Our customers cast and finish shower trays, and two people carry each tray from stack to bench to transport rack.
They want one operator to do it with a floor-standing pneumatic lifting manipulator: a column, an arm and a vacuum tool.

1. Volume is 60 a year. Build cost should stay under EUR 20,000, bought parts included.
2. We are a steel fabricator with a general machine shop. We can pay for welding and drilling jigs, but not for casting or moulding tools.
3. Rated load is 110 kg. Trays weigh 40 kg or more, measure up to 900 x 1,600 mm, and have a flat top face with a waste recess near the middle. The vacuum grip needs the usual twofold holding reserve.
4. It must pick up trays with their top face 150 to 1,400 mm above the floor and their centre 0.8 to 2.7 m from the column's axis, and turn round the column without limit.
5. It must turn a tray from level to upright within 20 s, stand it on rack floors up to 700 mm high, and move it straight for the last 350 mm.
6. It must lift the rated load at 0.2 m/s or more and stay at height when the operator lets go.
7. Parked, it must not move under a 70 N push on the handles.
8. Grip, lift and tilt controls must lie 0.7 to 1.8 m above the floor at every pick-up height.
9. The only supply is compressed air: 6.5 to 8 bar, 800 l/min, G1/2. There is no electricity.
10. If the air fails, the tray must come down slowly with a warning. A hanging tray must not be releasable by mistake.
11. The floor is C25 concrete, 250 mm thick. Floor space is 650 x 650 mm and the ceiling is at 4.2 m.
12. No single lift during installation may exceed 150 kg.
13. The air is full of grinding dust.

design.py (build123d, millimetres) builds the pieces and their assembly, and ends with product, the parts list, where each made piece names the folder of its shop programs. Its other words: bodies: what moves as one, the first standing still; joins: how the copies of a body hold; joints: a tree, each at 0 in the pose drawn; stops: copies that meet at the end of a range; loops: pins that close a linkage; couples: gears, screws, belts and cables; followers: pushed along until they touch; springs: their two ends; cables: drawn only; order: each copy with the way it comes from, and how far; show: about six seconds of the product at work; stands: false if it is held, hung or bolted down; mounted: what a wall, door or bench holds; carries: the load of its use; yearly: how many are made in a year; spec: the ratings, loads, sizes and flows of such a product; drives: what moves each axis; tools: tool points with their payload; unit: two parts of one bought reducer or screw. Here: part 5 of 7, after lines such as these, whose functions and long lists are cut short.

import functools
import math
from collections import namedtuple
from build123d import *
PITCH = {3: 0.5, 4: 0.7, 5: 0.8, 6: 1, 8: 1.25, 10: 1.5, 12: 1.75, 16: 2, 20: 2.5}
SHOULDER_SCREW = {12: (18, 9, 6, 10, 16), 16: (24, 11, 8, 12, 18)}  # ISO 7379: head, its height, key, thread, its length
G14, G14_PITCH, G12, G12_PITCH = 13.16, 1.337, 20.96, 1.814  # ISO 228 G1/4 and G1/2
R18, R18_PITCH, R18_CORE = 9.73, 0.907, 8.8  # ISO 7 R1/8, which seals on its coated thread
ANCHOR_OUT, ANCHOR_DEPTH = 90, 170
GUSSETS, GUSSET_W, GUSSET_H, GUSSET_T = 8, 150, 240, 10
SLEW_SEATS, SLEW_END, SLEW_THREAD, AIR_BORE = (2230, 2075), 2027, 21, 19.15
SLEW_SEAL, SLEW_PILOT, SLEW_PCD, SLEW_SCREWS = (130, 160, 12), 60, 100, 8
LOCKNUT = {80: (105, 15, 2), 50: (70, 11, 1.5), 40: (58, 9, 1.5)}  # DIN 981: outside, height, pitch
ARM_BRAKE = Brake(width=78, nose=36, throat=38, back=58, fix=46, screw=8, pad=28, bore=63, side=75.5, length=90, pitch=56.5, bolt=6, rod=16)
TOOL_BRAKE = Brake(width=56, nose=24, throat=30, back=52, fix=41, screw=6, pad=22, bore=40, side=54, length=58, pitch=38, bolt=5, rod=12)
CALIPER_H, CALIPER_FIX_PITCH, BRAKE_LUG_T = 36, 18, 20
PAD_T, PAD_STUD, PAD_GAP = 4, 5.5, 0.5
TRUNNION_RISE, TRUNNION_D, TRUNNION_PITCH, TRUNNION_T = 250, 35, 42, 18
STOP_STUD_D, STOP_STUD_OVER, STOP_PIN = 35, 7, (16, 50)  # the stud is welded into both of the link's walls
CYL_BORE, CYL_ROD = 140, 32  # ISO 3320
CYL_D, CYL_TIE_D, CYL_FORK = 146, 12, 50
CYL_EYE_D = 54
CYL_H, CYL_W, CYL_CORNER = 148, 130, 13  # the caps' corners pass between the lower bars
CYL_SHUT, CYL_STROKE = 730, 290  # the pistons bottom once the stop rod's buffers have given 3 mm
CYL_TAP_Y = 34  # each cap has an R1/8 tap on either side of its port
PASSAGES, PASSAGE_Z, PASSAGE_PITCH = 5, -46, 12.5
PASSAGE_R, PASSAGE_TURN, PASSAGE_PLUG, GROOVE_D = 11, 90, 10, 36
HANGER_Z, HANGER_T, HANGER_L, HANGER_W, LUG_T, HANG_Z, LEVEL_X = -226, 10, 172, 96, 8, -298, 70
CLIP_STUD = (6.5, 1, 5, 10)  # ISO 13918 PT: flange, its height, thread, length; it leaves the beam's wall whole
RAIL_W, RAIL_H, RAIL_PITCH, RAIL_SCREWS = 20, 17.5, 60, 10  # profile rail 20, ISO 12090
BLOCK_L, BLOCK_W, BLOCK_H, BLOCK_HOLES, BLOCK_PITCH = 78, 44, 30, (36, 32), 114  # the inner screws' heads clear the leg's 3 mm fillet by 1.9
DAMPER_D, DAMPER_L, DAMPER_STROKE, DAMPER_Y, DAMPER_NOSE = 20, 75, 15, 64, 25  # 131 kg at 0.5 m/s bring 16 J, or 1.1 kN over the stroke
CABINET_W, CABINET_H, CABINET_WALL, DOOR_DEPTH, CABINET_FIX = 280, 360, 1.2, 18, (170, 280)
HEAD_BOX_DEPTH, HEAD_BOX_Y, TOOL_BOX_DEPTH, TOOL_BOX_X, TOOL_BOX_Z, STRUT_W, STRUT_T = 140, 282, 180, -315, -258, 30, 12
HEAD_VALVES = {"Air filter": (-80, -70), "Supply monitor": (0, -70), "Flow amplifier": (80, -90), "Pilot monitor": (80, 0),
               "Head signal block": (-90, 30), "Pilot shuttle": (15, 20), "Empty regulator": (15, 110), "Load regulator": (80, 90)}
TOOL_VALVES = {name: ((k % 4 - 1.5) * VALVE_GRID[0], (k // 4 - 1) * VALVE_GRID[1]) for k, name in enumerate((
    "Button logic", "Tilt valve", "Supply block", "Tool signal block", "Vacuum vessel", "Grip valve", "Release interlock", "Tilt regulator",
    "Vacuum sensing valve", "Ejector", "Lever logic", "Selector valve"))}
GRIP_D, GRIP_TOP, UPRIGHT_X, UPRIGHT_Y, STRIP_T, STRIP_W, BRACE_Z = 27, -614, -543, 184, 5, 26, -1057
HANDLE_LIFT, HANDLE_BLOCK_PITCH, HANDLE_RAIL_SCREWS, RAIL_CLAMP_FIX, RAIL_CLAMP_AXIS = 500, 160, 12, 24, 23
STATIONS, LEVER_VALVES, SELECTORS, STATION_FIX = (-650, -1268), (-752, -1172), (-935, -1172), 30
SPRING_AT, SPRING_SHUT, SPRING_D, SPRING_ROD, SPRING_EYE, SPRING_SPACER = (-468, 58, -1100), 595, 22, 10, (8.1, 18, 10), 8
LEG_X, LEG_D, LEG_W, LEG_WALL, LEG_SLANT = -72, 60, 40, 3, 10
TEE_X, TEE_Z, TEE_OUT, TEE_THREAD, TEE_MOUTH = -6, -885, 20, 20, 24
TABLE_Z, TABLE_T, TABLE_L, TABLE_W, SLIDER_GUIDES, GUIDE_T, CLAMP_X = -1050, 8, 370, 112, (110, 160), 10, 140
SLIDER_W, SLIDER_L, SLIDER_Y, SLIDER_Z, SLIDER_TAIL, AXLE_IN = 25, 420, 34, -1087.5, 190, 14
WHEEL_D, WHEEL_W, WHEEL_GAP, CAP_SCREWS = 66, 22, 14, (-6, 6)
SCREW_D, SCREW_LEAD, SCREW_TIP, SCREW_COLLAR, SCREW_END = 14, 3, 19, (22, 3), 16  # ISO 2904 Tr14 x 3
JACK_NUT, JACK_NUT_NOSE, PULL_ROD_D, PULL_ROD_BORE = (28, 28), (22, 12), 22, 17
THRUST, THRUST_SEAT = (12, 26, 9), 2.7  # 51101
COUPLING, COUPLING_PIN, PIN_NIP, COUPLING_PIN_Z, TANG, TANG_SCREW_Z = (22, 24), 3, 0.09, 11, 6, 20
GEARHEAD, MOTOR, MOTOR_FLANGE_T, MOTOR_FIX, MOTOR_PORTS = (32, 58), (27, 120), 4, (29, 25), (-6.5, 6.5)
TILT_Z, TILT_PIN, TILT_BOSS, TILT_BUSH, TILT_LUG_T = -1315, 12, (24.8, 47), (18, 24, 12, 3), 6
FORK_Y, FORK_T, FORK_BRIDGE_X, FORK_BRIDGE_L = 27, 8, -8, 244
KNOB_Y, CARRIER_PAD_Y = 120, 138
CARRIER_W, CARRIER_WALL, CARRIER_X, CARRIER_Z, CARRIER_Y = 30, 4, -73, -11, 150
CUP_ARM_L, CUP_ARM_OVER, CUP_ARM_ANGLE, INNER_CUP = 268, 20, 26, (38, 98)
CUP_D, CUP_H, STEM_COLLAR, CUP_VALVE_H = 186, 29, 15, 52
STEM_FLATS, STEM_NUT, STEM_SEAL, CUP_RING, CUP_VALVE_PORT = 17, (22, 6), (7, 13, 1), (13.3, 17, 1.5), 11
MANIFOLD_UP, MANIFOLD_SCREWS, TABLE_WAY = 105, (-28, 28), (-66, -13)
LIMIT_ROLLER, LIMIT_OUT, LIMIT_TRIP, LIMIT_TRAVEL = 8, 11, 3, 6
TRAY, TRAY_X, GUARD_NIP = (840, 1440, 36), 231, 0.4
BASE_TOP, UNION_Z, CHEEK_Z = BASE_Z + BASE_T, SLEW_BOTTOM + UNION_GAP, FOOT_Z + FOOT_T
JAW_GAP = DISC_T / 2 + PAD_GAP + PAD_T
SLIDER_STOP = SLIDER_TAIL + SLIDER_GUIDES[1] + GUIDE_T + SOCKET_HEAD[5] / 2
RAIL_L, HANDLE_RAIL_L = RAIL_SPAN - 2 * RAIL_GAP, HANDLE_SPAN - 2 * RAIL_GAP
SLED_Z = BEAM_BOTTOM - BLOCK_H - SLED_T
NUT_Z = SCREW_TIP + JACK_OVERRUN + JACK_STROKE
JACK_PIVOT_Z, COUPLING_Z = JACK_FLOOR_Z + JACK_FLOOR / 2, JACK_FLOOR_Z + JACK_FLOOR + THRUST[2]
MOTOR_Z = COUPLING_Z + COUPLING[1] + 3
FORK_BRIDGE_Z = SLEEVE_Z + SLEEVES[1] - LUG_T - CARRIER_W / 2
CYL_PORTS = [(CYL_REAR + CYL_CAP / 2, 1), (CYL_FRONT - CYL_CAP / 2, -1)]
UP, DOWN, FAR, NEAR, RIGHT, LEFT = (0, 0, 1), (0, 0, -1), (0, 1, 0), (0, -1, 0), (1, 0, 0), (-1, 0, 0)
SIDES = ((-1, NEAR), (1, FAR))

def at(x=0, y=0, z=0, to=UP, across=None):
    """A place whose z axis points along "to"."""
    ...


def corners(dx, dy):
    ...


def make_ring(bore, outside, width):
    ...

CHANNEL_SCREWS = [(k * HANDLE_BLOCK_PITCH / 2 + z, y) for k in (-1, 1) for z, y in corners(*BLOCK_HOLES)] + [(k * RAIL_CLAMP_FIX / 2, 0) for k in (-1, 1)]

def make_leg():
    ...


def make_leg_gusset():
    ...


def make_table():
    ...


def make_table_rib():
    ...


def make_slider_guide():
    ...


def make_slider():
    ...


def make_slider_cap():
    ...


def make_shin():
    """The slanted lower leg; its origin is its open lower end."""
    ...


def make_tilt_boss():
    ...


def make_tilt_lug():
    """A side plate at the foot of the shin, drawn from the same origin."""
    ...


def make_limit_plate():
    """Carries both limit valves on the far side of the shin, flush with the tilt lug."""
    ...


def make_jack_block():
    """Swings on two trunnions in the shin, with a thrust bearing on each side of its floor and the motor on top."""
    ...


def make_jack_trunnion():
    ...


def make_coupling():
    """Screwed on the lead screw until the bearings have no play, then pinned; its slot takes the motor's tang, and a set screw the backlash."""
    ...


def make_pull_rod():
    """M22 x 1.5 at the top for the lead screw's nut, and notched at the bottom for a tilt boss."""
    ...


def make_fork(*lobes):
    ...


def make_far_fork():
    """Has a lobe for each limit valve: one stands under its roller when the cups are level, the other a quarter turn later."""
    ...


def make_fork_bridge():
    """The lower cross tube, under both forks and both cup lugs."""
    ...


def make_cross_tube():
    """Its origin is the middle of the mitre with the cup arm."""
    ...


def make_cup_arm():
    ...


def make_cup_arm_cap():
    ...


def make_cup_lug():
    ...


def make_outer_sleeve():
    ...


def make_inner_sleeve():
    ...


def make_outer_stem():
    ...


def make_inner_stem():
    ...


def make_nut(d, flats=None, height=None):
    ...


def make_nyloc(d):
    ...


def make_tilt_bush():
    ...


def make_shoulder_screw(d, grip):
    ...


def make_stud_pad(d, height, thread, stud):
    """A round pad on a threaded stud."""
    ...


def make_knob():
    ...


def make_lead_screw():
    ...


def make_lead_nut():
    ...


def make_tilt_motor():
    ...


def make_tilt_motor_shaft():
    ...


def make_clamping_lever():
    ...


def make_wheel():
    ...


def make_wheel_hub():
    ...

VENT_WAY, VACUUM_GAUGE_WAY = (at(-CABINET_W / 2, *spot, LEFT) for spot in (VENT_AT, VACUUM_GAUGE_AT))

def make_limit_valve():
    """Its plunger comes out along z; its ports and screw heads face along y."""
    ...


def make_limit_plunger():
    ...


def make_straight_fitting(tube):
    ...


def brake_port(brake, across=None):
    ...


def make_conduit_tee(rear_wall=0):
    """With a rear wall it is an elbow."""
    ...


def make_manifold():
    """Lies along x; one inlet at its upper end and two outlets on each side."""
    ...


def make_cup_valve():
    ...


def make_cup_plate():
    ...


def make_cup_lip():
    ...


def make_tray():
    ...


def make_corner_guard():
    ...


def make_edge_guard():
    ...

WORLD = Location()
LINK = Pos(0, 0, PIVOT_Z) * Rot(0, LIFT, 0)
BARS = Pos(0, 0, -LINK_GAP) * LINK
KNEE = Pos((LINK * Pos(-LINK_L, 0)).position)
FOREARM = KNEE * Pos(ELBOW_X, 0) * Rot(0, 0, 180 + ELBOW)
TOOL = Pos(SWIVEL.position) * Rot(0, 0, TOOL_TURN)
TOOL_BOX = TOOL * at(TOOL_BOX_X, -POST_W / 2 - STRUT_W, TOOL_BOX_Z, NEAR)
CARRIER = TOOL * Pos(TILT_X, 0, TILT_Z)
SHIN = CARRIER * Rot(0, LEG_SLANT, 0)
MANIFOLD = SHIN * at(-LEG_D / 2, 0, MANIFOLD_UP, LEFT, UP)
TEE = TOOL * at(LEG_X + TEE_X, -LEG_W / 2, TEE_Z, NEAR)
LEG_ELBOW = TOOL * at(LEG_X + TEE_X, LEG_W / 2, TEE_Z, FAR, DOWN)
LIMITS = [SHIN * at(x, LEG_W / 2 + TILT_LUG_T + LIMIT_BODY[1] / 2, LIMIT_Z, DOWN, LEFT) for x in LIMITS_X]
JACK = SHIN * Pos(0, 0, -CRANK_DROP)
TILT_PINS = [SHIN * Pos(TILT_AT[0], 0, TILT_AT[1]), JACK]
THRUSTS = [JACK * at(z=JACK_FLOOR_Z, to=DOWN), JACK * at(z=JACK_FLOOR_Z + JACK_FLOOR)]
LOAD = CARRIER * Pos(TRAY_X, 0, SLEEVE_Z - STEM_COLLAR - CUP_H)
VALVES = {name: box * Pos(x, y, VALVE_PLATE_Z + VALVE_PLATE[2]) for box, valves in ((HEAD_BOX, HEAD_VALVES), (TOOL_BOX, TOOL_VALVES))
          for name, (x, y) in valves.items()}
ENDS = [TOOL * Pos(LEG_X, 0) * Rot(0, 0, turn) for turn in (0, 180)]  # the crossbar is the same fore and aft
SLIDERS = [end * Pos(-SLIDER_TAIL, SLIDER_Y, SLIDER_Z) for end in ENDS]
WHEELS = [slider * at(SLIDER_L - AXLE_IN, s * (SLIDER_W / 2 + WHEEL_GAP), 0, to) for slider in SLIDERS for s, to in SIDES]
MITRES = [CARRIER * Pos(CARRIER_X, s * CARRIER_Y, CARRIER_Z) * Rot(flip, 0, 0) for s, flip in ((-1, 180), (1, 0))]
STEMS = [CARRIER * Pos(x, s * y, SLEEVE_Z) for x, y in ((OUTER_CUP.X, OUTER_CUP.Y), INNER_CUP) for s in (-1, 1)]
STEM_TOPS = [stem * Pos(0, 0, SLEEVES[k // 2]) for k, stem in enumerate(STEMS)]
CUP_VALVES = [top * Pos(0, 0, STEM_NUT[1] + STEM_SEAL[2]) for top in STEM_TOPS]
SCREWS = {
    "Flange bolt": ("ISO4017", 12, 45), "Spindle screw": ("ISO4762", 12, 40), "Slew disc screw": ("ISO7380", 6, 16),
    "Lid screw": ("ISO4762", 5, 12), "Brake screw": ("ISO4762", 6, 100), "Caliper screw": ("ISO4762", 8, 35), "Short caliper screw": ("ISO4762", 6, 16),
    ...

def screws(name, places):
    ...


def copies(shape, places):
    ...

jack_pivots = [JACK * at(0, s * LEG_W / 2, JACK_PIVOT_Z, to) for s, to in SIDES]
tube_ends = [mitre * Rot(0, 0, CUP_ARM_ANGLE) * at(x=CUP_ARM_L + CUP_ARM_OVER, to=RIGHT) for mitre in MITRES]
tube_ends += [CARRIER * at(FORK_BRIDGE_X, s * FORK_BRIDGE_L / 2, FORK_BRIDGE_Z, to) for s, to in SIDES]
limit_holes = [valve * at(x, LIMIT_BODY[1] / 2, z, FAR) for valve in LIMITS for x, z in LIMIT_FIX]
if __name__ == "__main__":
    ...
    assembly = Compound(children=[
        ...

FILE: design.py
        TOOL * Pos(LEG_X, 0, TABLE_Z) * make_leg(),  # Leg-1
        TEE * make_conduit_tee(),  # Conduit tee-1
        LEG_ELBOW * make_conduit_tee(4),  # Conduit elbow-1
        *copies(make_leg_gusset(), [end * at(LEG_D / 2, STRIP_T / 2, SLED_Z, NEAR) for end in ENDS]),  # Leg gusset
        TOOL * Pos(LEG_X, 0, TABLE_Z - TABLE_T) * make_table(),  # Table-1
        *copies(make_table_rib(), [end * at(LEG_D / 2, LUG_T / 2, TABLE_Z, NEAR) for end in ENDS]),  # Table rib
        *copies(make_slider_guide(), [end * at(x, SLIDER_Y, SLIDER_Z, RIGHT) for end in ENDS for x in SLIDER_GUIDES]),  # Slider guide
        *copies(make_slider(), SLIDERS),  # Slider
        *copies(make_slider_cap(), [slider * at(to=LEFT) for slider in SLIDERS]),  # Slider cap
        *screws("Cap screw", [slider * at(-STRIP_T, 0, z, LEFT) for slider in SLIDERS for z in CAP_SCREWS]),  # Cap screw
        *screws("Slider stop screw", [slider * at(SLIDER_STOP, 0, -SLIDER_W / 2, DOWN) for slider in SLIDERS]),  # Slider stop screw
        *copies(make_clamping_lever(), [end * Pos(CLAMP_X, SLIDER_Y, SLIDER_Z + SLIDER_W / 2 + 30) * Rot(0, 0, 50) for end in ENDS]),  # Clamping lever
        *copies(make_wheel(), WHEELS),  # Wheel
        *copies(make_wheel_hub(), WHEELS),  # Wheel hub
        *screws("Axle bolt", [wheel * Pos(0, 0, WHEEL_W) for wheel in (WHEELS[0], WHEELS[3])]),  # Axle bolt
        *copies(make_nyloc(10), [wheel * Pos(0, 0, WHEEL_W) for wheel in WHEELS[1:3]]),  # Axle nut
        SHIN * make_shin(),  # Shin-1
        MANIFOLD * make_manifold(),  # Manifold-1
        *screws("Manifold screw", [MANIFOLD * Pos(x, 0, 6) for x in MANIFOLD_SCREWS]),  # Manifold screw
        *copies(make_tilt_lug(), [SHIN * at(y=y, to=NEAR) for y in (-LEG_W / 2, LEG_W / 2 + TILT_LUG_T)]),  # Tilt lug
        *copies(make_tilt_boss(), [pin * at(y=-TILT_BOSS[1] / 2, to=FAR) for pin in TILT_PINS]),  # Tilt boss
        *copies(make_tilt_bush(), [pin * at(y=s * TILT_BOSS[1] / 2, to=to) for pin in TILT_PINS for s, to in SIDES]),  # Tilt bush
        SHIN * at(y=LEG_W / 2 + TILT_LUG_T, to=NEAR) * make_limit_plate(),  # Limit plate-1
        *copies(make_limit_valve(), LIMITS),  # Limit valve
        *copies(make_limit_plunger(), [LIMITS[0] * Pos(0, 0, -LIMIT_TRIP), LIMITS[1]]),  # Limit plunger
        *copies(make_ring(4.3, 9, 0.8), limit_holes),  # Limit washer
        *screws("Limit screw", [hole * Pos(0, 0, 0.8) for hole in limit_holes]),  # Limit screw

        JACK * make_jack_block(),  # Jack block-1
        *copies(make_jack_trunnion(), jack_pivots),  # Jack trunnion
        *screws("Jack screw", jack_pivots),  # Jack screw
        *copies(make_ring(THRUST[0] + 1, THRUST[1], THRUST_SEAT), THRUSTS),  # Thrust housing washer
        *copies(make_ring(THRUST[0], THRUST[1] - 0.2, THRUST[2] - THRUST_SEAT), [seat * Pos(0, 0, THRUST_SEAT) for seat in THRUSTS]),  # Thrust shaft washer
        JACK * make_lead_screw(),  # Lead screw-1
        JACK * Pos(0, 0, NUT_Z) * make_lead_nut(),  # Lead nut-1
        JACK * at(z=SCREW_TIP, to=DOWN) * make_ring(6.4, PULL_ROD_BORE - 0.4, 2.5),  # Jack stop washer-1
        *screws("Jack stop screw", [JACK * at(z=SCREW_TIP - 2.5, to=DOWN)]),  # Jack stop screw
        JACK * Pos(0, 0, COUPLING_Z) * make_coupling(),  # Coupling-1
        JACK * at(-COUPLING[0] / 2, 0, COUPLING_Z + COUPLING_PIN_Z, RIGHT) * make_ring(1.8, COUPLING_PIN + PIN_NIP, COUPLING[0]),  # Coupling pin-1
        JACK * Pos(0, 0, MOTOR_Z) * make_tilt_motor(),  # Tilt motor-1
        JACK * Pos(0, 0, MOTOR_Z) * make_tilt_motor_shaft(),  # Tilt motor shaft-1
        *screws("Tang screw", [JACK * at((TANG - 0.1) / 2 + SCREWS["Tang screw"][2], 0, COUPLING_Z + TANG_SCREW_Z, RIGHT)]),  # Tang screw
        *screws("Motor screw", [JACK * Pos(x, y, MOTOR_Z + MOTOR_FLANGE_T) for x, y in corners(*MOTOR_FIX)]),  # Motor screw
        JACK * make_pull_rod(),  # Pull rod-1

        *copies(make_shoulder_screw(TILT_PIN, 2 * (FORK_Y + FORK_T)), [pin * at(y=-FORK_Y - FORK_T, to=NEAR) for pin in TILT_PINS]),  # Tilt pin
        *copies(make_nyloc(10), [pin * at(y=FORK_Y + FORK_T, to=FAR) for pin in TILT_PINS]),  # Tilt nut
        CARRIER * at(y=-FORK_Y, to=NEAR) * make_fork(),  # Near fork-1
        CARRIER * at(y=FORK_Y + FORK_T, to=NEAR) * make_far_fork(),  # Far fork-1
        CARRIER * at(FORK_BRIDGE_X, 0, FORK_BRIDGE_Z, FAR) * make_fork_bridge(),  # Fork bridge-1
        *copies(make_cross_tube(), [mitre * Rot(0, 0, 90) for mitre in MITRES]),  # Cross tube
        *copies(make_cup_arm(), [mitre * Rot(0, 0, CUP_ARM_ANGLE) for mitre in MITRES]),  # Cup arm
        *copies(make_cup_arm_cap(), tube_ends),  # Cup arm cap
        *copies(make_knob(), [CARRIER * Pos(CARRIER_X, s * KNOB_Y, CARRIER_Z + CARRIER_W / 2) for s in (-1, 1)]),  # Arm knob
        *copies(make_stud_pad(40, 12, 6, 8), [CARRIER * at(CARRIER_X - CARRIER_W / 2, s * CARRIER_PAD_Y, CARRIER_Z, LEFT) for s in (-1, 1)]),  # Carrier pad
        *copies(make_cup_lug(), [top * Pos(0, 0, -LUG_T) for top in STEM_TOPS[2:]]),  # Cup lug
        *copies(make_outer_sleeve(), STEMS[:2]),  # Outer sleeve
        *copies(make_inner_sleeve(), STEMS[2:]),  # Inner sleeve
        *copies(make_outer_stem(), STEMS[:2]),  # Outer stem
        *copies(make_inner_stem(), STEMS[2:]),  # Inner stem
        *copies(make_nut(G14, *STEM_NUT), STEM_TOPS + [TOOL_BOX * VACUUM_GAUGE_WAY * at(z=-CABINET_WALL, to=DOWN)]),  # Pipe nut
        *copies(make_ring(*STEM_SEAL), [valve * at(z=CUP_VALVE_PORT, to=DOWN) for valve in CUP_VALVES]),  # Stem seal
        *copies(make_ring(*CUP_RING), [stem * at(z=-STEM_COLLAR, to=DOWN) for stem in STEMS]),  # Cup ring
        *copies(make_cup_valve(), CUP_VALVES),  # Cup valve
        *copies(make_straight_fitting(8), [valve * Pos(0, 0, CUP_VALVE_H) for valve in CUP_VALVES]),  # Cup fitting
        *copies(make_cup_plate(), [stem * Pos(0, 0, -STEM_COLLAR - CUP_H) for stem in STEMS]),  # Cup plate
        *copies(make_cup_lip(), [stem * Pos(0, 0, -STEM_COLLAR - CUP_H) for stem in STEMS]),  # Cup lip

        LOAD * make_tray(),  # Tray-1
        *copies(make_corner_guard(), [LOAD * Pos(x * TRAY[0] / 2, y * TRAY[1] / 2) * Rot(0, 0, turn) for x, y, turn in ((1, 1, 0), (1, -1, -90), (-1, -1, 180))]),  # Corner guard
        *copies(make_edge_guard(), [LOAD * Pos(x, y) * Rot(0, 0, turn) for x, y, turn in ((TRAY[0] / 2, 75, 0), (-92, -TRAY[1] / 2, -90), (-TRAY[0] / 2, 120, 180))]),  # Edge guard
    ])


# ---------------------------------------------------------------- the product

ORANGE, BLACK, GREY, ZINC = "#e2500f paint", "#1c2026 paint", "#bcbfbb paint", "zinc steel"
S235, S355, C45, ALLOY, FREE_CUT = "mild steel S235", "structural steel S355", "steel C45", "alloy steel 42CrMo4", "free-cutting steel 11SMnPb30"
ALUMINIUM, STAINLESS, BEARING_STEEL = "aluminium 6061-T6", "stainless steel 420", "bearing steel 100Cr6"


def of(name, *numbers):
    return [f"{name}-{n}" for n in numbers]


def run(name, first, last):
    return of(name, *range(first, last + 1))


def one(*names):
    return [f"{name}-1" for name in names]


def point(frame, *place):
    return [round(v, 3) for v in (frame * Pos(*(place or (0, 0, 0)))).position]


def way(frame, direction=UP):
    return [round(v, 7) for v in (frame * Pos(*direction)).position - frame.position]


def made(material, finish, *names):
    return {name: {"folder": name.lower().replace(" ", "_"), "material": material, "finish": finish} for name in names}


def bought(name, material, finish, grams, *threads, **more):
    return {"bought": name, "material": material, "finish": finish, "grams": grams, "threads": list(threads), **more}


def thread(male, d, pitch, z0, z1, frame=WORLD):
    return {"male": male, "d": d, "pitch": pitch, "from": point(frame, 0, 0, z0), "to": point(frame, 0, 0, z1)}


def bearing(outer, inner, name, outer_grams, inner_grams):
    return {outer: bought(name, BEARING_STEEL, "ground steel", outer_grams), inner: bought(name, BEARING_STEEL, "ground steel", inner_grams)}


def locknut(d, grams):
    return bought(f"self-locking bearing locknut KM{d // 5} with a spring friction ring, M{d} x {LOCKNUT[d][2]}", "steel", "blackened steel", grams,
                  thread(False, d, LOCKNUT[d][2], 0, LOCKNUT[d][1]))


def brake_unit(name, brake, cylinder, grams):
    tip = CALIPER_H / 2 - JAW_GAP
    return {f"{name} cylinder": bought(cylinder, "aluminium", "aluminium", grams[0], thread(False, R18, R18_PITCH, 0, -8, brake_port(brake))),
            f"{name} piston": bought(cylinder, "stainless steel", "stainless steel", grams[1], thread(False, 6, 1, tip, tip - 10)),
            f"{name} pad": bought(f"sintered friction pad {brake.pad} x {PAD_T} on an M6 stud", "sintered bronze", "bronze", grams[2], thread(True, 6, 1, 0, -PAD_STUD))}


LIFT_CYLINDER = f"low-friction air cylinder {CYL_BORE} x {CYL_STROKE} with end cushions, R1/8 taps, rear fork and M20 x 1.5 rod thread, 10770 N at 7 bar"
BRAKE_CYLINDER = "compact three-stage air cylinder 63 x 5, spring-extended with 4000 N, drawn back by 5 bar"
SWIVEL_CYLINDER = "compact tandem air cylinder 40 x 5, spring-extended with 1100 N, drawn back by 5 bar"
DAMPER = f"self-compensating hydraulic shock absorber M{DAMPER_D} x 1.5 with return spring and fixed stop, stroke {DAMPER_STROKE}, 40 J, up to 250 kg"
LIMIT_VALVE = "roller plunger valve 3/2, sprung open, vents its outlet when pressed, 6 mm tube, 300 l/min"
TILT_MOTOR = "reversible air vane motor with planetary gearbox, 110 W, 9 N m at 115 rpm, 13 N m to start, 200 l/min at 6 bar"
LEAD_SCREW = f"lead screw Tr{SCREW_D} x {SCREW_LEAD} with machined ends and a bronze nut, 7 kN"
HANDLE_SPRING = f"gas spring with eyes {SPRING_ROD}/{SPRING_D}, stroke {HANDLE_LIFT + 10}, 100 N"
HEAD_ENCLOSURE, TOOL_ENCLOSURE = (f"steel wall enclosure {CABINET_W} x {CABINET_H} x {depth} with hinged door, lock and key"
                                  for depth in (HEAD_BOX_DEPTH, TOOL_BOX_DEPTH))
STATION, SELECTOR = "pneumatic control station, two 3/2 push-button valves", "pneumatic control station, latching 3/2 valve for stop and brakes"
TOGGLE_CLAMP = "vertical toggle clamp 2 kN with rubber spindle"
RAIL, WHEEL, CUP = f"profile rail 20, {RAIL_L:.0f} long, with two carriages, 17.8 kN", "polyurethane wheel 66 x 22 on ball bearings, bore 10", "flat vacuum cup 180 on an aluminium plate, G1/4 male"
CLAMPED_RAIL = f"profile rail 20, {HANDLE_RAIL_L} long, with two carriages and a hand brake that holds 1200 N"
BLOCK_THREADS = [thread(False, 5, 0.8, BLOCK_H, BLOCK_H - 7, Pos(x, y)) for x, y in corners(*BLOCK_HOLES)]
CONTROL_THREADS = [thread(False, 5, 0.8, 0, 12, Pos(k * STATION_FIX / 2, 0)) for k in (-1, 1)]

PIECES = {
    **made(S355, BLACK, "Base plate", "Gusset", "Column", "Column flange"),
    "Near fork": {"folder": "fork", "material": S355, "finish": ORANGE},
    **made(S355, ORANGE, "Slew flange", "Slew housing", "Head foot", "Link tube", "Hub", "Upper horn", "Lower horn", "Stop stud", "Lower bar", "Elbow cheek", "Elbow web",
           "Elbow saddle",
           "Elbow shelf", "Elbow housing", "Forearm box", "Gooseneck", "Reducer", "Neck flange", "Hanger neck", "Hanger plate", "Hanger lug", "Tool arm",
           "Post", "Beam",
           "Leg", "Shin", "Tilt boss", "Tilt lug", "Pull rod", "Fork bridge", "Cross tube", "Cup arm", "Stop bracket", "Trim lug", "Box bulkhead", "Box end",
           "Head cheek", "Slew brake lug", "Elbow brake lug", "Stop peg", "Level pad", "Far fork"),
    **made(S235, ORANGE, "Head back", "Head crown", "Link cap", "Bar bridge", "Peg lug", "Arm cap", "Beam brace", "Beam cap",
           "Rail stop", "Box strut", "Handle channel", "Handle bracket", "Brace bracket", "Handle bow", "Near upright", "Far upright", "Handle strip",
           "Handle tab", "Handle brace", "Sled",
           "Yoke side", "Yoke top", "Leg gusset", "Table", "Table rib", "Slider guide", "Slider cap", "Spring lug", "Cup arm cap", "Cup lug", "Outer sleeve",
           "Inner sleeve", "Damper pad", "Damper bracket", "Striker", "Limit plate"),
    **made(S235, ZINC, "Slew lid", "Elbow stop", "Caliper foot", "Caliper cheek"),
    **made(S355, ZINC, "Adjuster plate", "Trunnion housing"),
    **made(STAINLESS, "stainless steel", "Slew disc", "Elbow disc", "Swivel disc"),
    **made(ALLOY, "steel", "Slew spindle", "Head pin", "Elbow pin", "Rod pin", "Trunnion pin"),
    **made(ALLOY, "blackened steel", "Swivel shaft"),
    **made(ALLOY, ORANGE, "Elbow spindle"),
    **made(C45, ZINC, "Swivel housing"),
    **made(C45, "blackened steel", "Jack block", "Coupling", "Disc hub", "Seal sleeve"),
    **made("phosphor bronze", "bronze", "Jack trunnion"),
    **made(FREE_CUT, ZINC, "Pivot washer", "Rod washer", "Stop guide", "Outer stem", "Inner stem"),
    **made(S355, ZINC, "Hub spacer", "Main spacer", "Adjuster spacer", "Elbow spacer"),
    **made(ALUMINIUM, "aluminium", "Caliper", "Swivel caliper", "Slider", "Head valve plate", "Tool valve plate"),
    **made("steel DC01", "#2a2c2f paint", "Elbow cover", "Cover floor"),
    **made("acetal (POM)", "#0b8a63 plastic", "Fender"),
    **{name: {"bought": f"{standard} M{d}x{length}", "finish": ZINC} for name, (standard, d, length) in SCREWS.items()},
    **{name: {"bought": standard, "finish": ZINC} for name, standard in {
        "Anchor nut": "ISO4032 M20", "Anchor washer": "ISO7089 M20", "Flange nut": "ISO7040 M12", "Union nut": "ISO4035 M20x1.5", "Trim nut": "ISO4035 M12",
        "Rod nut": "ISO4035 M20x1.5",
        "Stop washer": "ISO7089 M16", "Stop nut": "ISO4032 M16", "Stop lock nut": "ISO4035 M16", "Saddle washer": "ISO7089 M12", "Plumb nut": "ISO4032 M12", "Swivel nut": "ISO7040 M8",
        "Cross nut": "ISO7040 M10",
        "Hanger nut": "ISO7040 M12", "Level nut": "ISO4032 M10", "Axle nut": "ISO7040 M10", "Tilt nut": "ISO7040 M10",
        "Head dowel": "ISO2338 8x30", "Saddle pin": "ISO2338 20x26", "Fender washer": "ISO7089 M5", "Caliper washer": "ISO7089 M8",
        "Hanger washer": "ISO7089 M12", "Stand washer": "ISO7089 M6", "Limit washer": "ISO7089 M4", "Damper nut": "ISO4035 M20x1.5"}.items()},
    "Anchor stud": bought(f"bonded anchor M20, class 8.8, {ANCHOR_OUT + ANCHOR_DEPTH} long, with mortar capsule, set {ANCHOR_DEPTH} deep in the floor", "steel", ZINC, 190,
                          thread(True, 20, PITCH[20], 0, ANCHOR_OUT)),
    "O ring": {"bought": f"ORING {GROOVE_D}x2.5", "material": "rubber NBR"},
    "Cover spacer": bought("plain distance sleeve 5.3 x 10 x 6", "steel", ZINC, 3),
    "Disc sleeve": bought("plain distance sleeve 6.2 x 8 x 6", "steel", ZINC, 1), "Swivel disc sleeve": bought("plain distance sleeve 5.2 x 7 x 6", "steel", ZINC, 1),
    "Spring spacer": bought("plain distance sleeve 8.4 x 14 x 8", "steel", ZINC, 6),
    "Eye shim": bought("support washer 20 x 28 x 2", "steel", "blackened steel", 5),
    "Jack stop washer": bought("hardened washer 6.4 x 16.6 x 2.5", "steel", "blackened steel", 4),
    **bearing("Thrust housing washer", "Thrust shaft washer", "axial ball bearing 51101, 12 x 26 x 9", 9, 13),
    "Lead screw": bought(LEAD_SCREW, "steel", "steel", 185, thread(True, THRUST[0], PITCH[THRUST[0]], COUPLING_Z, COUPLING_Z + SCREW_END),
                         thread(False, 6, 1, SCREW_TIP, SCREW_TIP + 12)),
    "Lead nut": bought(LEAD_SCREW, "bronze", "bronze", 85, thread(True, JACK_NUT_NOSE[0], 1.5, 0, JACK_NUT_NOSE[1])),
    "Coupling pin": bought("coiled tension pin 3 x 20, heavy", "spring steel", "blackened steel", 1),
    "Tilt motor": bought(TILT_MOTOR, "steel", "blackened steel", 460), "Tilt motor shaft": bought(TILT_MOTOR, "steel", "ground steel", 45),
    "Gas spring tube": bought(HANDLE_SPRING, "steel", "black paint", 430), "Gas spring rod": bought(HANDLE_SPRING, "steel", "chrome", 360),
    "Rail buffer": bought("self-adhesive buffer pad 40 x 22 x 4", "rubber NBR", "black rubber", 4),
    "Peg buffer": bought("elastomer sleeve 40 x 24.5 x 40, 90 Shore A", "TPU", "black plastic", 38),
    "Spindle plug": bought("ribbed push-in cap for a 40 bore", "rubber EPDM", "#e2500f plastic", 5),
    "Cabinet vent": bought("ribbed push-in breather for a 12 hole", "rubber EPDM", "black rubber", 6),
    "Reserve grommet": bought("tube bushing for a 12 hole, 8 mm tube, 1.2 wall", "rubber EPDM", "black rubber", 1),
    "Rating plate": bought("self-adhesive rating plate 50 x 30", "aluminium", "aluminium", 3),
    "Conduit tie": bought("double-loop cable tie 8 x 1.5", "PA6", "black plastic", 2, flexible=True),
    "Conduit tee": bought("conduit tee 18 with an M20 x 1.5 branch", "PA6", "black plastic", 16, thread(True, TEE_THREAD, 1.5, 0, -6)),
    "Conduit elbow": bought("conduit elbow 18 with an M20 x 1.5 stud", "PA6", "black plastic", 16, thread(True, TEE_THREAD, 1.5, 0, -6)),
    "Bend guard": bought("bend protection boot for gland M25 and conduit 18", "rubber EPDM", "black rubber", 15),
    "Cabinet plug": bought("snap-in blanking grommet for an 8 hole", "rubber EPDM", "black rubber", 2),
    "Damper": bought(DAMPER, "steel", "blackened steel", 130, thread(True, DAMPER_D, 1.5, 0, -DAMPER_L)), "Damper plunger": bought(DAMPER, "steel", "chrome", 20),
    "Limit valve": bought(LIMIT_VALVE, "aluminium", "dark grey paint", 50), "Limit plunger": bought(LIMIT_VALVE, "steel", "stainless steel", 9),
    "Arm knob": bought("lobed knob 25 on an M6 x 10 stud", "PA6", "black plastic", 9, thread(True, 6, 1, 0, -10)),
    "Carrier pad": bought("nylon pad 40 x 12 on an M6 stud", "PA6", "#d8d8d4 plastic", 19, thread(True, 6, 1, 0, -8)),
    "Pipe nut": bought("pipe nut DIN 431 G1/4", "steel", ZINC, 13, thread(False, G14, G14_PITCH, 0, STEM_NUT[1])),
    "Stem seal": bought("flat gasket 7 x 13 x 1", "PA6", "white plastic", 0.1), "Cup ring": bought("flat gasket for G1/4, 13.3 x 17 x 1.5", "PA6", "black plastic", 0.2),
    "Vacuum gauge": bought("vacuum gauge 63 with a red and a green field, G1/4 bulkhead stem for 4 mm tube", "steel", "stainless steel", 110,
                           thread(True, G14, G14_PITCH, 0, -14)),
    "Keeper washer": bought("large washer 6.4 x 30 x 2", "steel", ZINC, 11), "Adjuster washer": bought("hardened clamping washer DIN 6340 8.4 x 23 x 4", "steel", ZINC, 11),
    **bearing("Slew bearing cup", "Slew bearing cone", "taper roller bearing 30216, 80 x 140 x 28.25", 528, 1072),
    **bearing("Elbow top cup", "Elbow top cone", "taper roller bearing 30212, 60 x 110 x 23.75", 290, 590),
    **bearing("Elbow bottom cup", "Elbow bottom cone", "taper roller bearing 30210, 50 x 90 x 21.75", 178, 362),
    **bearing("Swivel bearing cup", "Swivel bearing cone", "taper roller bearing 32008, 40 x 68 x 19", 89, 181),
    **bearing("Pivot outer ring", "Pivot inner ring", "sealed spherical roller bearing 2206, 30 x 62 x 25", 190, 150),
    "Trunnion outer ring": bought("sealed double-row ball bearing 3004-2RS, 20 x 42 x 16", BEARING_STEEL, "blackened steel", 45),
    "Trunnion inner ring": bought("sealed double-row ball bearing 3004-2RS, 20 x 42 x 16", BEARING_STEEL, "ground steel", 24),
    "Slew locknut": locknut(80, 400), "Elbow locknut": locknut(50, 140), "Swivel locknut": locknut(40, 85),
    "Slew seal": bought("rotary shaft seal 130 x 160 x 12, type A, nbr", "rubber NBR", "black rubber", 150),
    "Elbow seal": bought("rotary shaft seal 75 x 110 x 10, type A, nbr", "rubber NBR", "black rubber", 80),
    # The lips of these two face outward: they keep dust out and grease in, and lift only when the gun drives spent grease past them.
    "Elbow bottom seal": bought("rotary shaft seal 65 x 90 x 10, type A, nbr", "rubber NBR", "black rubber", 50),
    "Swivel seal": bought("rotary shaft seal 52 x 68 x 8, type A, nbr", "rubber NBR", "black rubber", 22),
    "Grease nipple": bought("conical lubricator M6 x 1, short", "steel", ZINC, 3, thread(True, 6, 1, 0, -5.5)),
    "Union rotor": bought("rotary air union G1/2, 10 bar", "steel", "stainless steel", 80, thread(True, G12, G12_PITCH, 0, 12)),
    "Union body": bought("rotary air union G1/2, 10 bar", "brass", "brass", 280, thread(True, 20, 1.5, UNION_Z - SLEW_END, UNION_Z - SLEW_END - 18)),
    "Air inlet": bought("swivel air inlet G1/2 with self-closing coupling, 10 bar", "steel", ZINC, 480, thread(True, G12, G12_PITCH, 0, -9)),
    "Gauge": bought("pressure gauge 63, 0 to 10 bar, on a G1/4 stand-off", "steel", "stainless steel", 190, thread(True, G14, G14_PITCH, 0, -6)),
    "Spindle fitting": bought("straight tube connector G1/2 for 10 mm air tube, 10 bar", "brass", "nickel", 60, thread(True, G12, G12_PITCH, 0, -9)),
    "Cup fitting": bought("straight tube connector G1/4 for 8 mm vacuum tube", "brass", "#3f7fd0 plastic", 23, thread(True, G14, G14_PITCH, 0, -7)),
    "Elbow fitting": bought("push-in pneumatic swivel elbow, coated R1/8, 4 mm tube, 10 bar", "brass", "black plastic", 9, thread(True, R18, R18_PITCH, 2, -5)),
    "Supply elbow": bought("push-in pneumatic swivel elbow, coated R1/8, 8 mm tube, 10 bar", "brass", "black plastic", 13, thread(True, R18, R18_PITCH, 2, -5)),
    **brake_unit("Brake", ARM_BRAKE, BRAKE_CYLINDER, (1300, 220, 19)), **brake_unit("Swivel brake", TOOL_BRAKE, SWIVEL_CYLINDER, (420, 70, 12)),
    "Cylinder barrel": bought(LIFT_CYLINDER, "aluminium", "aluminium", 9400,
                              *[thread(False, G12, G12_PITCH, 0, -14, at(CYL_H / 2, 0, z, RIGHT)) for z, _ in CYL_PORTS],
                              *[thread(False, R18, R18_PITCH, 0, -8, at(CYL_H / 2, s * CYL_TAP_Y, z, RIGHT)) for z, _ in CYL_PORTS for s in (-1, 1)],
                              *[thread(False, 8, 1.25, CYL_EYE_D / 2, TRUNNION_D / 2, at(0, y, 0, DOWN)) for y in (-CYL_FORK, CYL_FORK)]),
    "Cylinder rod": bought(LIFT_CYLINDER, "steel", "chrome", 4500, thread(True, 20, 1.5, -87, -47)),
    "Blocking valve": bought("pilot-operated check valve, ratio 3 to 1, with an air fuse that shuts at 500 l/min, banjo G1/2, 10 mm tube",
                             "brass", "nickel", 140, thread(True, G12, G12_PITCH, 0, -10)),
    "Sink valve": bought("relief valve 3.6 bar with a 0.9 mm orifice and a whistle, held shut by its pilot, R1/8", "brass", "nickel", 55,
                         thread(True, R18, R18_PITCH, 2, -5)),
    "Set down sensor": bought("pneumatic threshold valve 3/2, passes its feed under 3.6 bar at its stud, R1/8", "brass", "nickel", 55,
                              thread(True, R18, R18_PITCH, 2, -5)),
    "Tap plug": bought("taper plug DIN 906 R1/8", "steel", ZINC, 4, thread(True, R18, R18_PITCH, 2, -6)),
    "Silencer": bought("flat sintered silencer G1/2 with exhaust throttle", "brass", "nickel", 25, thread(True, G12, G12_PITCH, 0, -9)),

    "Rod eye": bought("piston rod eye M20 x 1.5 with spherical bearing 20, 42 kN", "steel", ZINC, 286, thread(False, 20, 1.5, -77, -44)),
    "Rod eye ball": bought("piston rod eye M20 x 1.5 with spherical bearing 20, 42 kN", BEARING_STEEL, "chrome", 94),
    "Stop eye": bought("tie rod eye M16 with spherical bearing 16, 28 kN", "steel", ZINC, 150, thread(False, 16, 2, -64, -36)),
    "Stop eye ball": bought("tie rod eye M16 with spherical bearing 16, 28 kN", BEARING_STEEL, "chrome", 54),
    "Upper bellows": bought("rod bellows 58, 70 to 400 long", "rubber CR", "black rubber", 110),
    "Lower bellows": bought("rod bellows 58, 70 to 400 long", "rubber CR", "black rubber", 110),
    "Stop buffer": bought("elastomer spring 30 x 15.5 x 25, 64 Shore D", "TPU", "#c9c9c4 plastic", 15),
    "Stop pin": bought(f"shoulder screw ISO 7379 16 x {STOP_PIN[1]}, M12", "steel", "blackened steel", 130,
                       thread(True, 12, PITCH[12], -STOP_PIN[1], -STOP_PIN[1] - SHOULDER_SCREW[16][4])),
    "Conduit clip": bought("conduit clip 18 on an M6 stand-off", "PA6", "black plastic", 18, thread(True, 6, 1, 0, -7)),
    "Horn clip": bought("conduit clip 18 on an M6 stud", "PA6", "black plastic", 10, thread(True, 6, 1, 0, -7)),
    "Hose clip": bought("hose clip 18 on a stand-off tapped M5", "PA6", "black plastic", 14, thread(False, 5, 0.8, 0, CLIP_STUD[3] + 2)),
    "Clip stud": bought("weld stud ISO 13918 PT M5 x 10", "steel", "copper", 2, thread(True, 5, 0.8, 0, -CLIP_STUD[3])),
    "Supply clip": bought("tube clamp 10 on an M6 stand-off", "PA6", "black plastic", 12, thread(True, 6, 1, 0, -7)),
    "Supply gland": bought("tube gland M25 x 1.5, grips 9 to 18", "PA6", "black plastic", 14, thread(True, 25, 1.5, 0, -9)),
    "Hand hole plug": bought("oval blind grommet for a 56 x 100 hole, 8 wall", "rubber EPDM", "black rubber", 70),
    "Outlet grommet": bought("open grommet for a 25 hole, bore 19, 4 wall", "rubber EPDM", "black rubber", 3),
    "Spindle bush": bought("ribbed push-in edge sleeve for a 25 hole, 12 long", "rubber EPDM", "black rubber", 3),
    "Cabinet bush": bought("ribbed push-in edge sleeve for a 40 hole, 22 long", "rubber EPDM", "black rubber", 6),
    "Gland": bought("conduit gland M25 x 1.5", "PA6", "black plastic", 14, thread(True, 25, 1.5, 0, -9)),
    "Gauge grommet": bought("tube bushing for a 12 hole, 4 mm tube, 1.2 wall", "rubber EPDM", "black rubber", 1),
    "Brake grommet": bought("tube bushing for a 12 hole, 4 mm tube, 8 wall", "rubber EPDM", "black rubber", 1),
    "Gland nut": bought("hex lock nut M25x1.5", "brass", "nickel", 10, thread(False, 25, 1.5, 0, 4)),
    "Head cabinet": bought(HEAD_ENCLOSURE, "steel", GREY, 2800), "Head door": bought(HEAD_ENCLOSURE, "steel", GREY, 1200),
    "Head door lock": bought(HEAD_ENCLOSURE, "zinc", "black plastic", 60),
    "Tool cabinet": bought(TOOL_ENCLOSURE, "steel", GREY, 3300), "Tool door": bought(TOOL_ENCLOSURE, "steel", GREY, 1200),
    "Tool door lock": bought(TOOL_ENCLOSURE, "zinc", "#9a9d9a plastic", 60),
    "Air filter": bought("air filter 40 micron with lockable shut-off and check valve, 10 bar", "aluminium", "aluminium", 320),
    "Flow amplifier": bought("pilot-operated precision regulator, 2000 l/min, with throttles on inlet and exhaust", "aluminium", "aluminium", 350),
    "Supply monitor": bought("pressure sequence valve 3/2, vents its outlets under 4.8 bar at its inlet", "zinc", "dark grey paint", 220),
    "Pilot monitor": bought("air-piloted 3/2 relay valve, sprung to vent its outlets", "aluminium", "#3a5f9a paint", 180),
    "Pilot shuttle": bought("shuttle valve with a gauge port", "aluminium", "#3a5f9a paint", 120),
    "Selector valve": bought("shuttle valve with quick exhaust", "aluminium", "#3a5f9a paint", 120),
    "Empty regulator": bought("relieving precision regulator 0.1 to 8 bar", "zinc", "dark grey paint", 300),
    "Load regulator": bought("pressure regulator 0.1 to 8 bar with quick exhaust", "zinc", "dark grey paint", 300),
    "Tilt regulator": bought("pressure regulator 0.5 to 8 bar, locked at 6 bar, 500 l/min", "zinc", "dark grey paint", 220),
    "Ejector": bought("air-saving vacuum ejector, -92 kPa from 4 bar, with silencer and check valve", "aluminium", "black plastic", 260),
    "Vacuum vessel": bought("vacuum filter with a 0.1 l bowl", "aluminium", "aluminium", 220),
    "Grip valve": bought("air-piloted twin 3/2 memory valve with detent, for vacuum and pressure, one way open while the other is vented",
                         "aluminium", "#3a5f9a paint", 220),
    "Vacuum sensing valve": bought("vacuum-piloted 3/2 valve, sprung to vent, open beyond -80 kPa, with a whistle that sounds from -10 to -80 kPa",
                                   "zinc", "dark grey paint", 260),
    "Release interlock": bought("time-delay valve 3/2, sprung shut, opens 1 s after its pilot", "zinc", "dark grey paint", 220),
    "Tilt valve": bought("air-piloted 5/3 valve, sprung to a vented centre", "aluminium", "#3a5f9a paint", 180),
    **{name: bought("pneumatic logic block with two OR elements", "aluminium", "#3a5f9a paint", 120) for name in ("Button logic", "Lever logic")},
    "Supply block": bought("push-in distributor, five ports", "PA6", "black plastic", 70),
    "Tool signal block": bought("push-in distributor, six ports", "PA6", "black plastic", 70),
    "Head signal block": bought("push-in distributor, two galleries of four and three ports", "PA6", "black plastic", 70),
    "Pipe clamp half": bought("pipe clamp DIN 3015-1, 20 mm, aluminium", "aluminium", "aluminium", 50),
    "Grip": bought("foam grip tape, 3.5 thick", "foam", "black rubber", 45),
    "Station base": bought(STATION, "ABS", "black plastic", 220, *CONTROL_THREADS), "Station lid": bought(STATION, "ABS", "#c8cac7 plastic", 60),
    "Button": bought(STATION, "ABS", "#2f8f5b plastic", 8),
    "Brake selector base": bought(SELECTOR, "ABS", "black plastic", 130, *CONTROL_THREADS),
    "Brake selector lid": bought(SELECTOR, "ABS", "#c8cac7 plastic", 40),
    "Brake selector knob": bought(SELECTOR, "ABS", "#b3201c plastic", 8),
    "Lever valve": bought("5/3 hand lever valve for up and down, sprung to a vented centre", "aluminium", "dark grey paint", 260, *CONTROL_THREADS),
    "Rail": bought(RAIL, BEARING_STEEL, "ground steel", 1390),
    "Rail block": bought(RAIL, BEARING_STEEL, "ground steel", 300, *BLOCK_THREADS),
    "Handle rail": bought(CLAMPED_RAIL, BEARING_STEEL, "ground steel", 1630),
    "Handle block": bought(CLAMPED_RAIL, BEARING_STEEL, "ground steel", 300, *BLOCK_THREADS),
    "Rail clamp": bought(CLAMPED_RAIL, "steel", "nickel", 220, *[thread(False, 5, 0.8, BLOCK_H, BLOCK_H - 7, Pos(k * RAIL_CLAMP_FIX / 2, 0)) for k in (-1, 1)],
                         thread(False, 6, 1, BLOCK_W / 2, 7, at(z=RAIL_CLAMP_AXIS, to=FAR))),
    "Rail clamp lever": bought(CLAMPED_RAIL, "steel", "black paint", 40, thread(True, 6, 1, 0, -30)),
    "Cabinet key": bought(TOOL_ENCLOSURE, "zinc", ZINC, 22),
    "Toggle base": bought(TOGGLE_CLAMP, "steel", ZINC, 110), "Toggle lever": bought(TOGGLE_CLAMP, "steel", "#d8380f plastic", 240),
    "Toggle pad": bought(TOGGLE_CLAMP, "rubber NBR", "black rubber", 10),
    "Clamping lever": bought("adjustable clamping lever M6 x 30, lever 45 mm, zinc", "steel", "black paint", 40, thread(True, 6, 1, 0, -30)),
    "Wheel": bought(WHEEL, "PA6", "#9c1f22 plastic", 75), "Wheel hub": bought(WHEEL, "steel", ZINC, 60),
    "Manifold": bought("vacuum manifold, four 8 mm push-in outlets", "aluminium", "aluminium", 120),
    "Tilt bush": bought("flanged sintered bush 12 x 18 x 12, flange 24 x 3", "sintered bronze", "bronze", 16),
    "Tilt pin": bought("shoulder screw ISO 7379 12 x 70, M10", "steel", "blackened steel", 88, thread(True, 10, 1.5, -70, -86)),
    "Cup valve": bought("mini ball valve G1/4, female both ends", "brass", "chrome", 85, thread(False, G14, G14_PITCH, 0, CUP_VALVE_PORT),
                        thread(False, G14, G14_PITCH, CUP_VALVE_H, CUP_VALVE_H - CUP_VALVE_PORT)),
    "Cup plate": bought(CUP, "aluminium", "#77736f paint", 210, thread(True, G14, G14_PITCH, CUP_H, CUP_H + 8)),
    "Cup lip": bought(CUP, "rubber NBR", "#8d939b rubber", 220),
    "Tray": bought("shower tray 1440 x 840", "mineral cast", "#e9eaee plastic", 48000, prop=True),
    "Corner guard": bought("clip-on foam corner guard", "foam", "#2f86e0 plastic", 8, prop=True),
    "Edge guard": bought("clip-on foam edge guard", "foam", "#3b3d40 plastic", 25, prop=True),
}

# Weldments: MAG fillet welds, painted afterwards. Each line: the piece, what it is welded to, and where it comes from in the jig.
# A name with @ is an earlier weldment, joined by its first piece.
# The column's flange and the head's foot are bolted to thick jig plates until their seams are cold; the anchor nuts set the slew axis plumb.
WELDMENTS = {
    "column weldment": (WORLD, [("Base plate-1", [], UP), ("Column-1", one("Base plate"), UP),
                                *[(gusset, one("Base plate", "Column"), UP) for gusset in run("Gusset", 1, GUSSETS)],
                                ("Column flange-1", one("Column"), UP)]),
    "slew weldment": (WORLD, [("Slew housing-1", [], UP), ("Slew flange-1", one("Slew housing"), DOWN)]),
    "near cheek weldment": (WORLD, [("Head cheek-1", [], UP), ("Trim lug-1", of("Head cheek", 1), FAR)]),
    "far cheek weldment": (WORLD, [("Head cheek-2", [], UP), ("Trim lug-2", of("Head cheek", 2), NEAR)]),
    "head weldment": (WORLD, [("Head foot-1", [], UP), ("@near cheek weldment", one("Head foot"), UP), ("@far cheek weldment", one("Head foot"), UP),
                              ("Head crown-1", of("Head cheek", 1, 2), UP),
                              ("Slew brake lug-1", one("Head foot"), RIGHT), ("Head back-1", of("Head cheek", 1, 2) + one("Head foot"), RIGHT),
                              ("Stop bracket-1", one("Head cheek"), NEAR)]),
    "upper link weldment": (LINK, [("Link tube-1", [], UP), *[(piece, one("Link tube"), to) for pieces, to in (
        (of("Hub", 1, 2), FAR), (of("Link cap", 1), RIGHT), (of("Link cap", 2), LEFT), (of("Upper horn", 1, 2), UP), (of("Lower horn", 1, 2), DOWN),
        (one("Stop stud"), NEAR)) for piece in pieces]]),
    "lower link weldment": (BARS, [("Bar bridge-1", [], UP), ("Lower bar-1", one("Bar bridge"), NEAR), ("Lower bar-2", one("Bar bridge"), FAR),
                                   ("Hub-3", of("Lower bar", 1, 2), RIGHT), ("Hub-4", of("Lower bar", 1, 2), LEFT)]),
    "elbow weldment": (KNEE, [("Elbow web-1", [], UP), ("Elbow cheek-1", one("Elbow web"), NEAR), ("Elbow cheek-2", one("Elbow web"), FAR),
                              ("Elbow brake lug-1", of("Elbow cheek", 2), FAR)]),
    "saddle weldment": (KNEE, [("Elbow saddle-1", [], UP), ("Elbow shelf-1", one("Elbow saddle"), LEFT), ("Elbow shelf-2", one("Elbow saddle"), LEFT),
                               ("Elbow housing-1", of("Elbow shelf", 1, 2), LEFT)]),
    "cover weldment": (KNEE, [("Elbow cover-1", [], UP), ("Cover floor-1", one("Elbow cover"), DOWN)]),
    "forearm weldment": (FOREARM, [("Forearm box-1", [], UP), ("Elbow spindle-1", one("Forearm box"), LEFT), ("Box bulkhead-1", one("Forearm box"), RIGHT),
                                   ("Gooseneck-1", one("Forearm box", "Box bulkhead"), RIGHT), ("Box end-1", one("Forearm box", "Gooseneck"), UP),
                                   ("Box end-2", one("Forearm box", "Gooseneck"), DOWN), ("Peg lug-1", one("Forearm box"), FAR),
                                   ("Stop peg-1", one("Peg lug"), FAR),
                                   ("Reducer-1", one("Gooseneck"), DOWN), ("Neck flange-1", one("Reducer"), DOWN)]),
    "hanger weldment": (TOOL, [("Hanger plate-1", [], UP), ("Hanger neck-1", one("Hanger plate"), UP),
                               *[(lug, one("Hanger plate"), DOWN) for lug in of("Hanger lug", 1, 2)]]),
    "caliper stand": (TOOL, [("Caliper foot-1", [], UP), *[(cheek, one("Caliper foot"), UP) for cheek in of("Caliper cheek", 1, 2)]]),
    "tool weldment": (TOOL, [("Post-1", [], UP), ("Tool arm-1", one("Post"), UP), ("Arm cap-1", one("Tool arm"), RIGHT), ("Beam-1", one("Post"), RIGHT),
                             ("Beam brace-1", one("Post", "Beam"), NEAR), ("Beam brace-2", one("Post", "Beam"), FAR), ("Beam cap-1", one("Beam"), RIGHT),
                             ("Rail stop-1", one("Beam"), DOWN), ("Spring lug-1", one("Post"), FAR), ("Clip stud-1", one("Beam"), NEAR),
                             *[(pad, one("Beam"), FAR) for pad in of("Damper pad", 1, 2)],
                             *[(pad, one("Tool arm"), UP) for pad in of("Level pad", 1, 2)],
                             *[(strut, one("Tool arm"), NEAR) for strut in of("Box strut", 1, 2)],
                             *[(stop, one("Post"), LEFT) for stop in of("Rail stop", 2, 3)]]),
    "channel weldment": (TOOL, [("Handle channel-1", [], UP), ("Handle bracket-1", one("Handle channel"), LEFT),
                                ("Brace bracket-1", one("Handle channel"), LEFT), ("Spring lug-2", one("Handle channel"), FAR)]),
    "handle weldment": (TOOL, [("Handle strip-1", [], UP), ("Near upright-1", one("Handle strip"), UP), ("Handle brace-1", one("Near upright"), FAR),
                               ("Far upright-1", one("Handle strip", "Handle brace"), FAR), ("Handle tab-1", one("Near upright"), UP),
                               ("Handle tab-2", one("Far upright"), UP),
                               ("Handle bow-1", one("Handle strip") + of("Handle tab", 1, 2), LEFT)]),
    "leg weldment": (TOOL, [("Table-1", [], UP), ("Leg-1", one("Table"), UP), *[(rib, one("Table", "Leg"), UP) for rib in of("Table rib", 1, 2)],
                            ("Sled-1", one("Leg"), UP),
                            ("Leg gusset-1", one("Sled", "Leg"), RIGHT), ("Leg gusset-2", one("Sled", "Leg"), LEFT),
                            *[(side, one("Sled"), UP) for side in of("Yoke side", 1, 2)],
                            ("Yoke top-1", of("Yoke side", 1, 2), UP), *[(guide, one("Table"), DOWN) for guide in run("Slider guide", 1, 4)],
                            ("Shin-1", one("Table"), DOWN), ("Striker-1", of("Yoke side", 2), FAR),
                            ("Tilt lug-1", one("Shin"), NEAR), ("Tilt lug-2", one("Shin"), FAR), ("Tilt boss-1", of("Tilt lug", 1, 2), NEAR),
                            ("Limit plate-1", one("Shin"), FAR)]),
    "pull rod weldment": (JACK, [("Tilt boss-2", [], UP), ("Pull rod-1", of("Tilt boss", 2), UP)]),
    # The forks are drilled and reamed in line at this stage, as the cup arms will cross the crank pin's axis.
    "fork weldment": (TOOL, [("Fork bridge-1", [], UP), ("Near fork-1", one("Fork bridge"), UP), ("Far fork-1", one("Fork bridge"), UP),
                             ("Cross tube-1", one("Near fork"), NEAR), ("Cross tube-2", one("Far fork"), FAR)]),
    # Two bars through the reamed holes hold it in the second jig, where no seam touches a fork.
    "carrier weldment": (TOOL, [("@fork weldment", [], UP), *[line for n, to in ((1, NEAR), (2, FAR)) for line in (
        (f"Cup arm-{n}", of("Cross tube", n), to), (f"Cup arm cap-{n}", of("Cup arm", n), RIGHT),
        (f"Cup lug-{n}", of("Cross tube", n) + one("Fork bridge"), RIGHT), (f"Cup arm cap-{n + 2}", one("Fork bridge"), to),
        (f"Outer sleeve-{n}", of("Cup arm", n), DOWN), (f"Inner sleeve-{n}", of("Cup lug", n), DOWN))]]),
}


def members(piece):
    return welded(piece[1:]) if piece.startswith("@") else [piece]


def welded(*names):
    return [copy for name in names for piece, _, _ in WELDMENTS[name][1] for copy in members(piece)]


def in_brake(name, n, each=1):
    """The copies of a piece in the brake of the slew (1), the elbow (2) or the swivel (3)."""
    return run(name, each * (n - 1) + 1, each * n) if n < 3 else run(f"Swivel {name.lower()}", 1, each)


def caliper_parts(n):
    return in_brake("Caliper", n) + in_brake("Brake cylinder", n) + in_brake("Brake pad", n, 2)[1:] + in_brake("Brake screw", n, 4) + of("Elbow fitting", n)


def tap_parts(n):
    return of("Sink valve", n) + of("Tap plug", 2 * n - 1, 2 * n) + (["Tap plug-5"], ["Set down sensor-1"])[n - 1]


HEAD_VALVE_SCREWS = 2 * len(HEAD_VALVES)
BRAKED = ("slew", "elbow", "swivel")
PLUNGERS = {"inner damper": ("Damper plunger-1", "Striker-1"), "outer damper": ("Damper plunger-2", "Striker-1"),
            "level limit": ("Limit plunger-1", "Far fork-1"), "upright limit": ("Limit plunger-2", "Far fork-1")}  # each with what presses it
BODIES = {
    "column": welded("column weldment", "slew weldment"),
    "head": welded("head weldment") + caliper_parts(1) + one("Slew spindle", "Slew locknut", "Union rotor", "Spindle fitting", "Gauge", "Head cabinet",
        "Head door",
                                                             "Head door lock", "Head valve plate", "Gauge grommet", "Brake grommet", "Cabinet bush", "Cabinet vent",
                                                             *HEAD_VALVES)
    + [copy for name in ("Slew bearing cone", "Caliper screw", "Caliper washer", "Adjuster plate", "Main spacer", "Adjuster spacer", "Head pin", "Head dowel",
                         "Adjuster washer", "Adjuster screw")
       for copy in of(name, 1, 2)] + of("Air inlet", 2) + of("Gland", 1, 2, 9) + of("Gland nut", 1, 2)
    + [copy for name in ("Trim screw", "Trim nut", "Trunnion housing", "Trunnion outer ring", "Pivot washer", "Pin screw", "Cabinet screw")
       for copy in run(name, 1, 4)]
    + run("Spindle screw", 1, SLEW_SCREWS) + run("Trunnion screw", 1, 16) + of("Pivot inner ring", 1, 2, 5, 6) + of("Hub spacer", 1, 3)
    + run("Valve screw", 1, HEAD_VALVE_SCREWS),
    "upper link": welded("upper link weldment") + run("Pivot outer ring", 1, 4) + run("Conduit clip", 1, 3) + of("Rod pin", 1, 2) + of("Rod eye ball", 1, 2)
    + run("Rod washer", 1, 4) + run("Eye shim", 1, 4)
    + run("Pin screw", 9, 12) + one("Stop eye ball", "Stop pin", "Horn clip"),
    "lower link": welded("lower link weldment") + run("Pivot outer ring", 5, 8),
    "elbow carrier": welded("elbow weldment", "saddle weldment", "cover weldment") + caliper_parts(2) + of("Caliper screw", 3, 4) + of("Caliper washer", 3, 4)
    + of("Pivot inner ring", 3, 4, 7, 8) + of("Hub spacer", 2, 4)
    + [copy for name in ("Elbow spacer", "Saddle washer", "Saddle screw", "Stop screw") for copy in run(name, 1, 4)] + run("Pivot washer", 5, 8)
    + run("Pin screw", 5, 8)
    + [copy for name in ("Elbow pin", "Plumb screw", "Plumb nut", "Elbow stop") for copy in of(name, 1, 2)] + run("Cover spacer", 1, 3) + run("Cover screw", 1, 3)
    + one("Elbow top cup", "Elbow bottom cup", "Elbow seal", "Elbow bottom seal", "Saddle pin") + of("Gland", 8) + of("Grease nipple", 2),
    "forearm": welded("forearm weldment") + one("Elbow top cone", "Elbow bottom cone", "Elbow locknut", "Spindle plug", "Peg buffer", "Outlet grommet",
        "Swivel housing", "Supply elbow") + of("Spindle bush", 1, 2) + run("Disc sleeve", 7, 12) + run("Swivel disc sleeve", 1, 4)
    + run("Elbow disc screw", 1, 6) + run("Swivel screw", 1, 6) + run("Swivel nut", 1, 6) + run("Swivel disc screw", 1, 4) + of("Swivel bearing cup", 1, 2)
    + run("Elbow fitting", 4, 7) + one("Disc hub", "Seal sleeve", "Swivel seal") + of("Grease nipple", 3),
    "tool": welded("hanger weldment", "caliper stand", "tool weldment") + caliper_parts(3) + run("Short caliper screw", 1, 4) + run("Stand washer", 1, 4)
    + [copy for name in ("Damper", "Damper bracket", "Damper nut") for copy in of(name, 1, 2)] + run("Damper screw", 1, 4) + run("Cabinet plug", 1, 4)
    + run("Elbow fitting", 8, 11) + of("Supply elbow", 2, 3) + of("Pipe nut", 5) + of("Rail buffer", 1, 2) + of("Lug screw", 1, 2)
    + one("Gas spring rod", "Spring spacer", "Spring screw", "Rating plate", "Vacuum gauge", "Reserve grommet", "Bend guard")
    + one("Swivel shaft", "Swivel locknut", "Cross bolt", "Cross nut", "Hanger bolt", "Hanger nut", "Fender", "Tool cabinet", "Tool door", "Tool door lock",
          "Tool valve plate",
          "Cabinet key", "Handle rail", "Rail", "Hose clip", *TOOL_VALVES)
    + [copy for name in ("Swivel bearing cone", "Hanger washer", "Level screw", "Level nut", "Stand screw", "Fender washer", "Fender screw")
       for copy in of(name, 1, 2)]
    + run("O ring", 1, PASSAGES + 1) + run("Passage plug", 1, PASSAGES) + run("Cabinet screw", 5, 8)
    + run("Gland", 3, 7) + run("Gland nut", 3, 7) + run("Valve screw", HEAD_VALVE_SCREWS + 1, 2 * len(VALVES)) + run("Rail screw", 1, RAIL_SCREWS)
    + run("Handle rail screw", 1, HANDLE_RAIL_SCREWS),
    "handle": welded("channel weldment", "handle weldment") + one("Rail clamp",
        "Rail clamp lever", "Gas spring tube") + of("Spring spacer", 2) + of("Spring screw", 2) + run("Conduit tie", 1, 4)
    + [copy for name in ("Handle block", "Brace screw", "Grip", "Lever valve", "Brake selector base", "Brake selector lid", "Brake selector knob")
       for copy in of(name, 1, 2)] + run("Button", 1, 8) + run("Control screw", 1, 16)
    + [copy for name in ("Pipe clamp half", "Clamp screw", "Station base", "Station lid") for copy in run(name, 1, 4)]
    + run("Channel screw", 1, len(CHANNEL_SCREWS)),
    "carriage": welded("leg weldment") + one("Toggle base", "Manifold", "Conduit tee", "Conduit elbow") + run("Block screw", 1, 8)
    + [copy for name in ("Toggle screw", "Limit screw", "Limit washer") for copy in run(name, 1, 4)]
    + [copy for name in ("Rail block", "Clamping lever", "Manifold screw", "Tilt bush", "Limit valve") for copy in of(name, 1, 2)],
    **{name: [plunger] for name, (plunger, _) in PLUNGERS.items()},
    **{f"{end} slider": [f"{name}-{n}" for name in ("Slider", "Slider cap", "Slider stop screw", "Axle bolt", "Axle nut")] + of("Cap screw", 2 * n - 1, 2 * n)
       + of("Wheel hub", 2 * n - 1, 2 * n) for n, end in ((1, "front"), (2, "rear"))},
    **{f"wheel {n}": of("Wheel", n) for n in range(1, 5)},
    "jack": one("Jack block", "Tilt motor") + run("Motor screw", 1, 4)
    + [copy for name in ("Jack trunnion", "Jack screw", "Thrust housing washer") for copy in of(name, 1, 2)],
    "lead screw": one("Lead screw", "Coupling", "Coupling pin", "Tilt motor shaft", "Tang screw", "Jack stop washer", "Jack stop screw")
    + of("Thrust shaft washer", 1, 2),
    "pull rod": welded("pull rod weldment") + one("Lead nut") + of("Tilt bush", 3, 4),
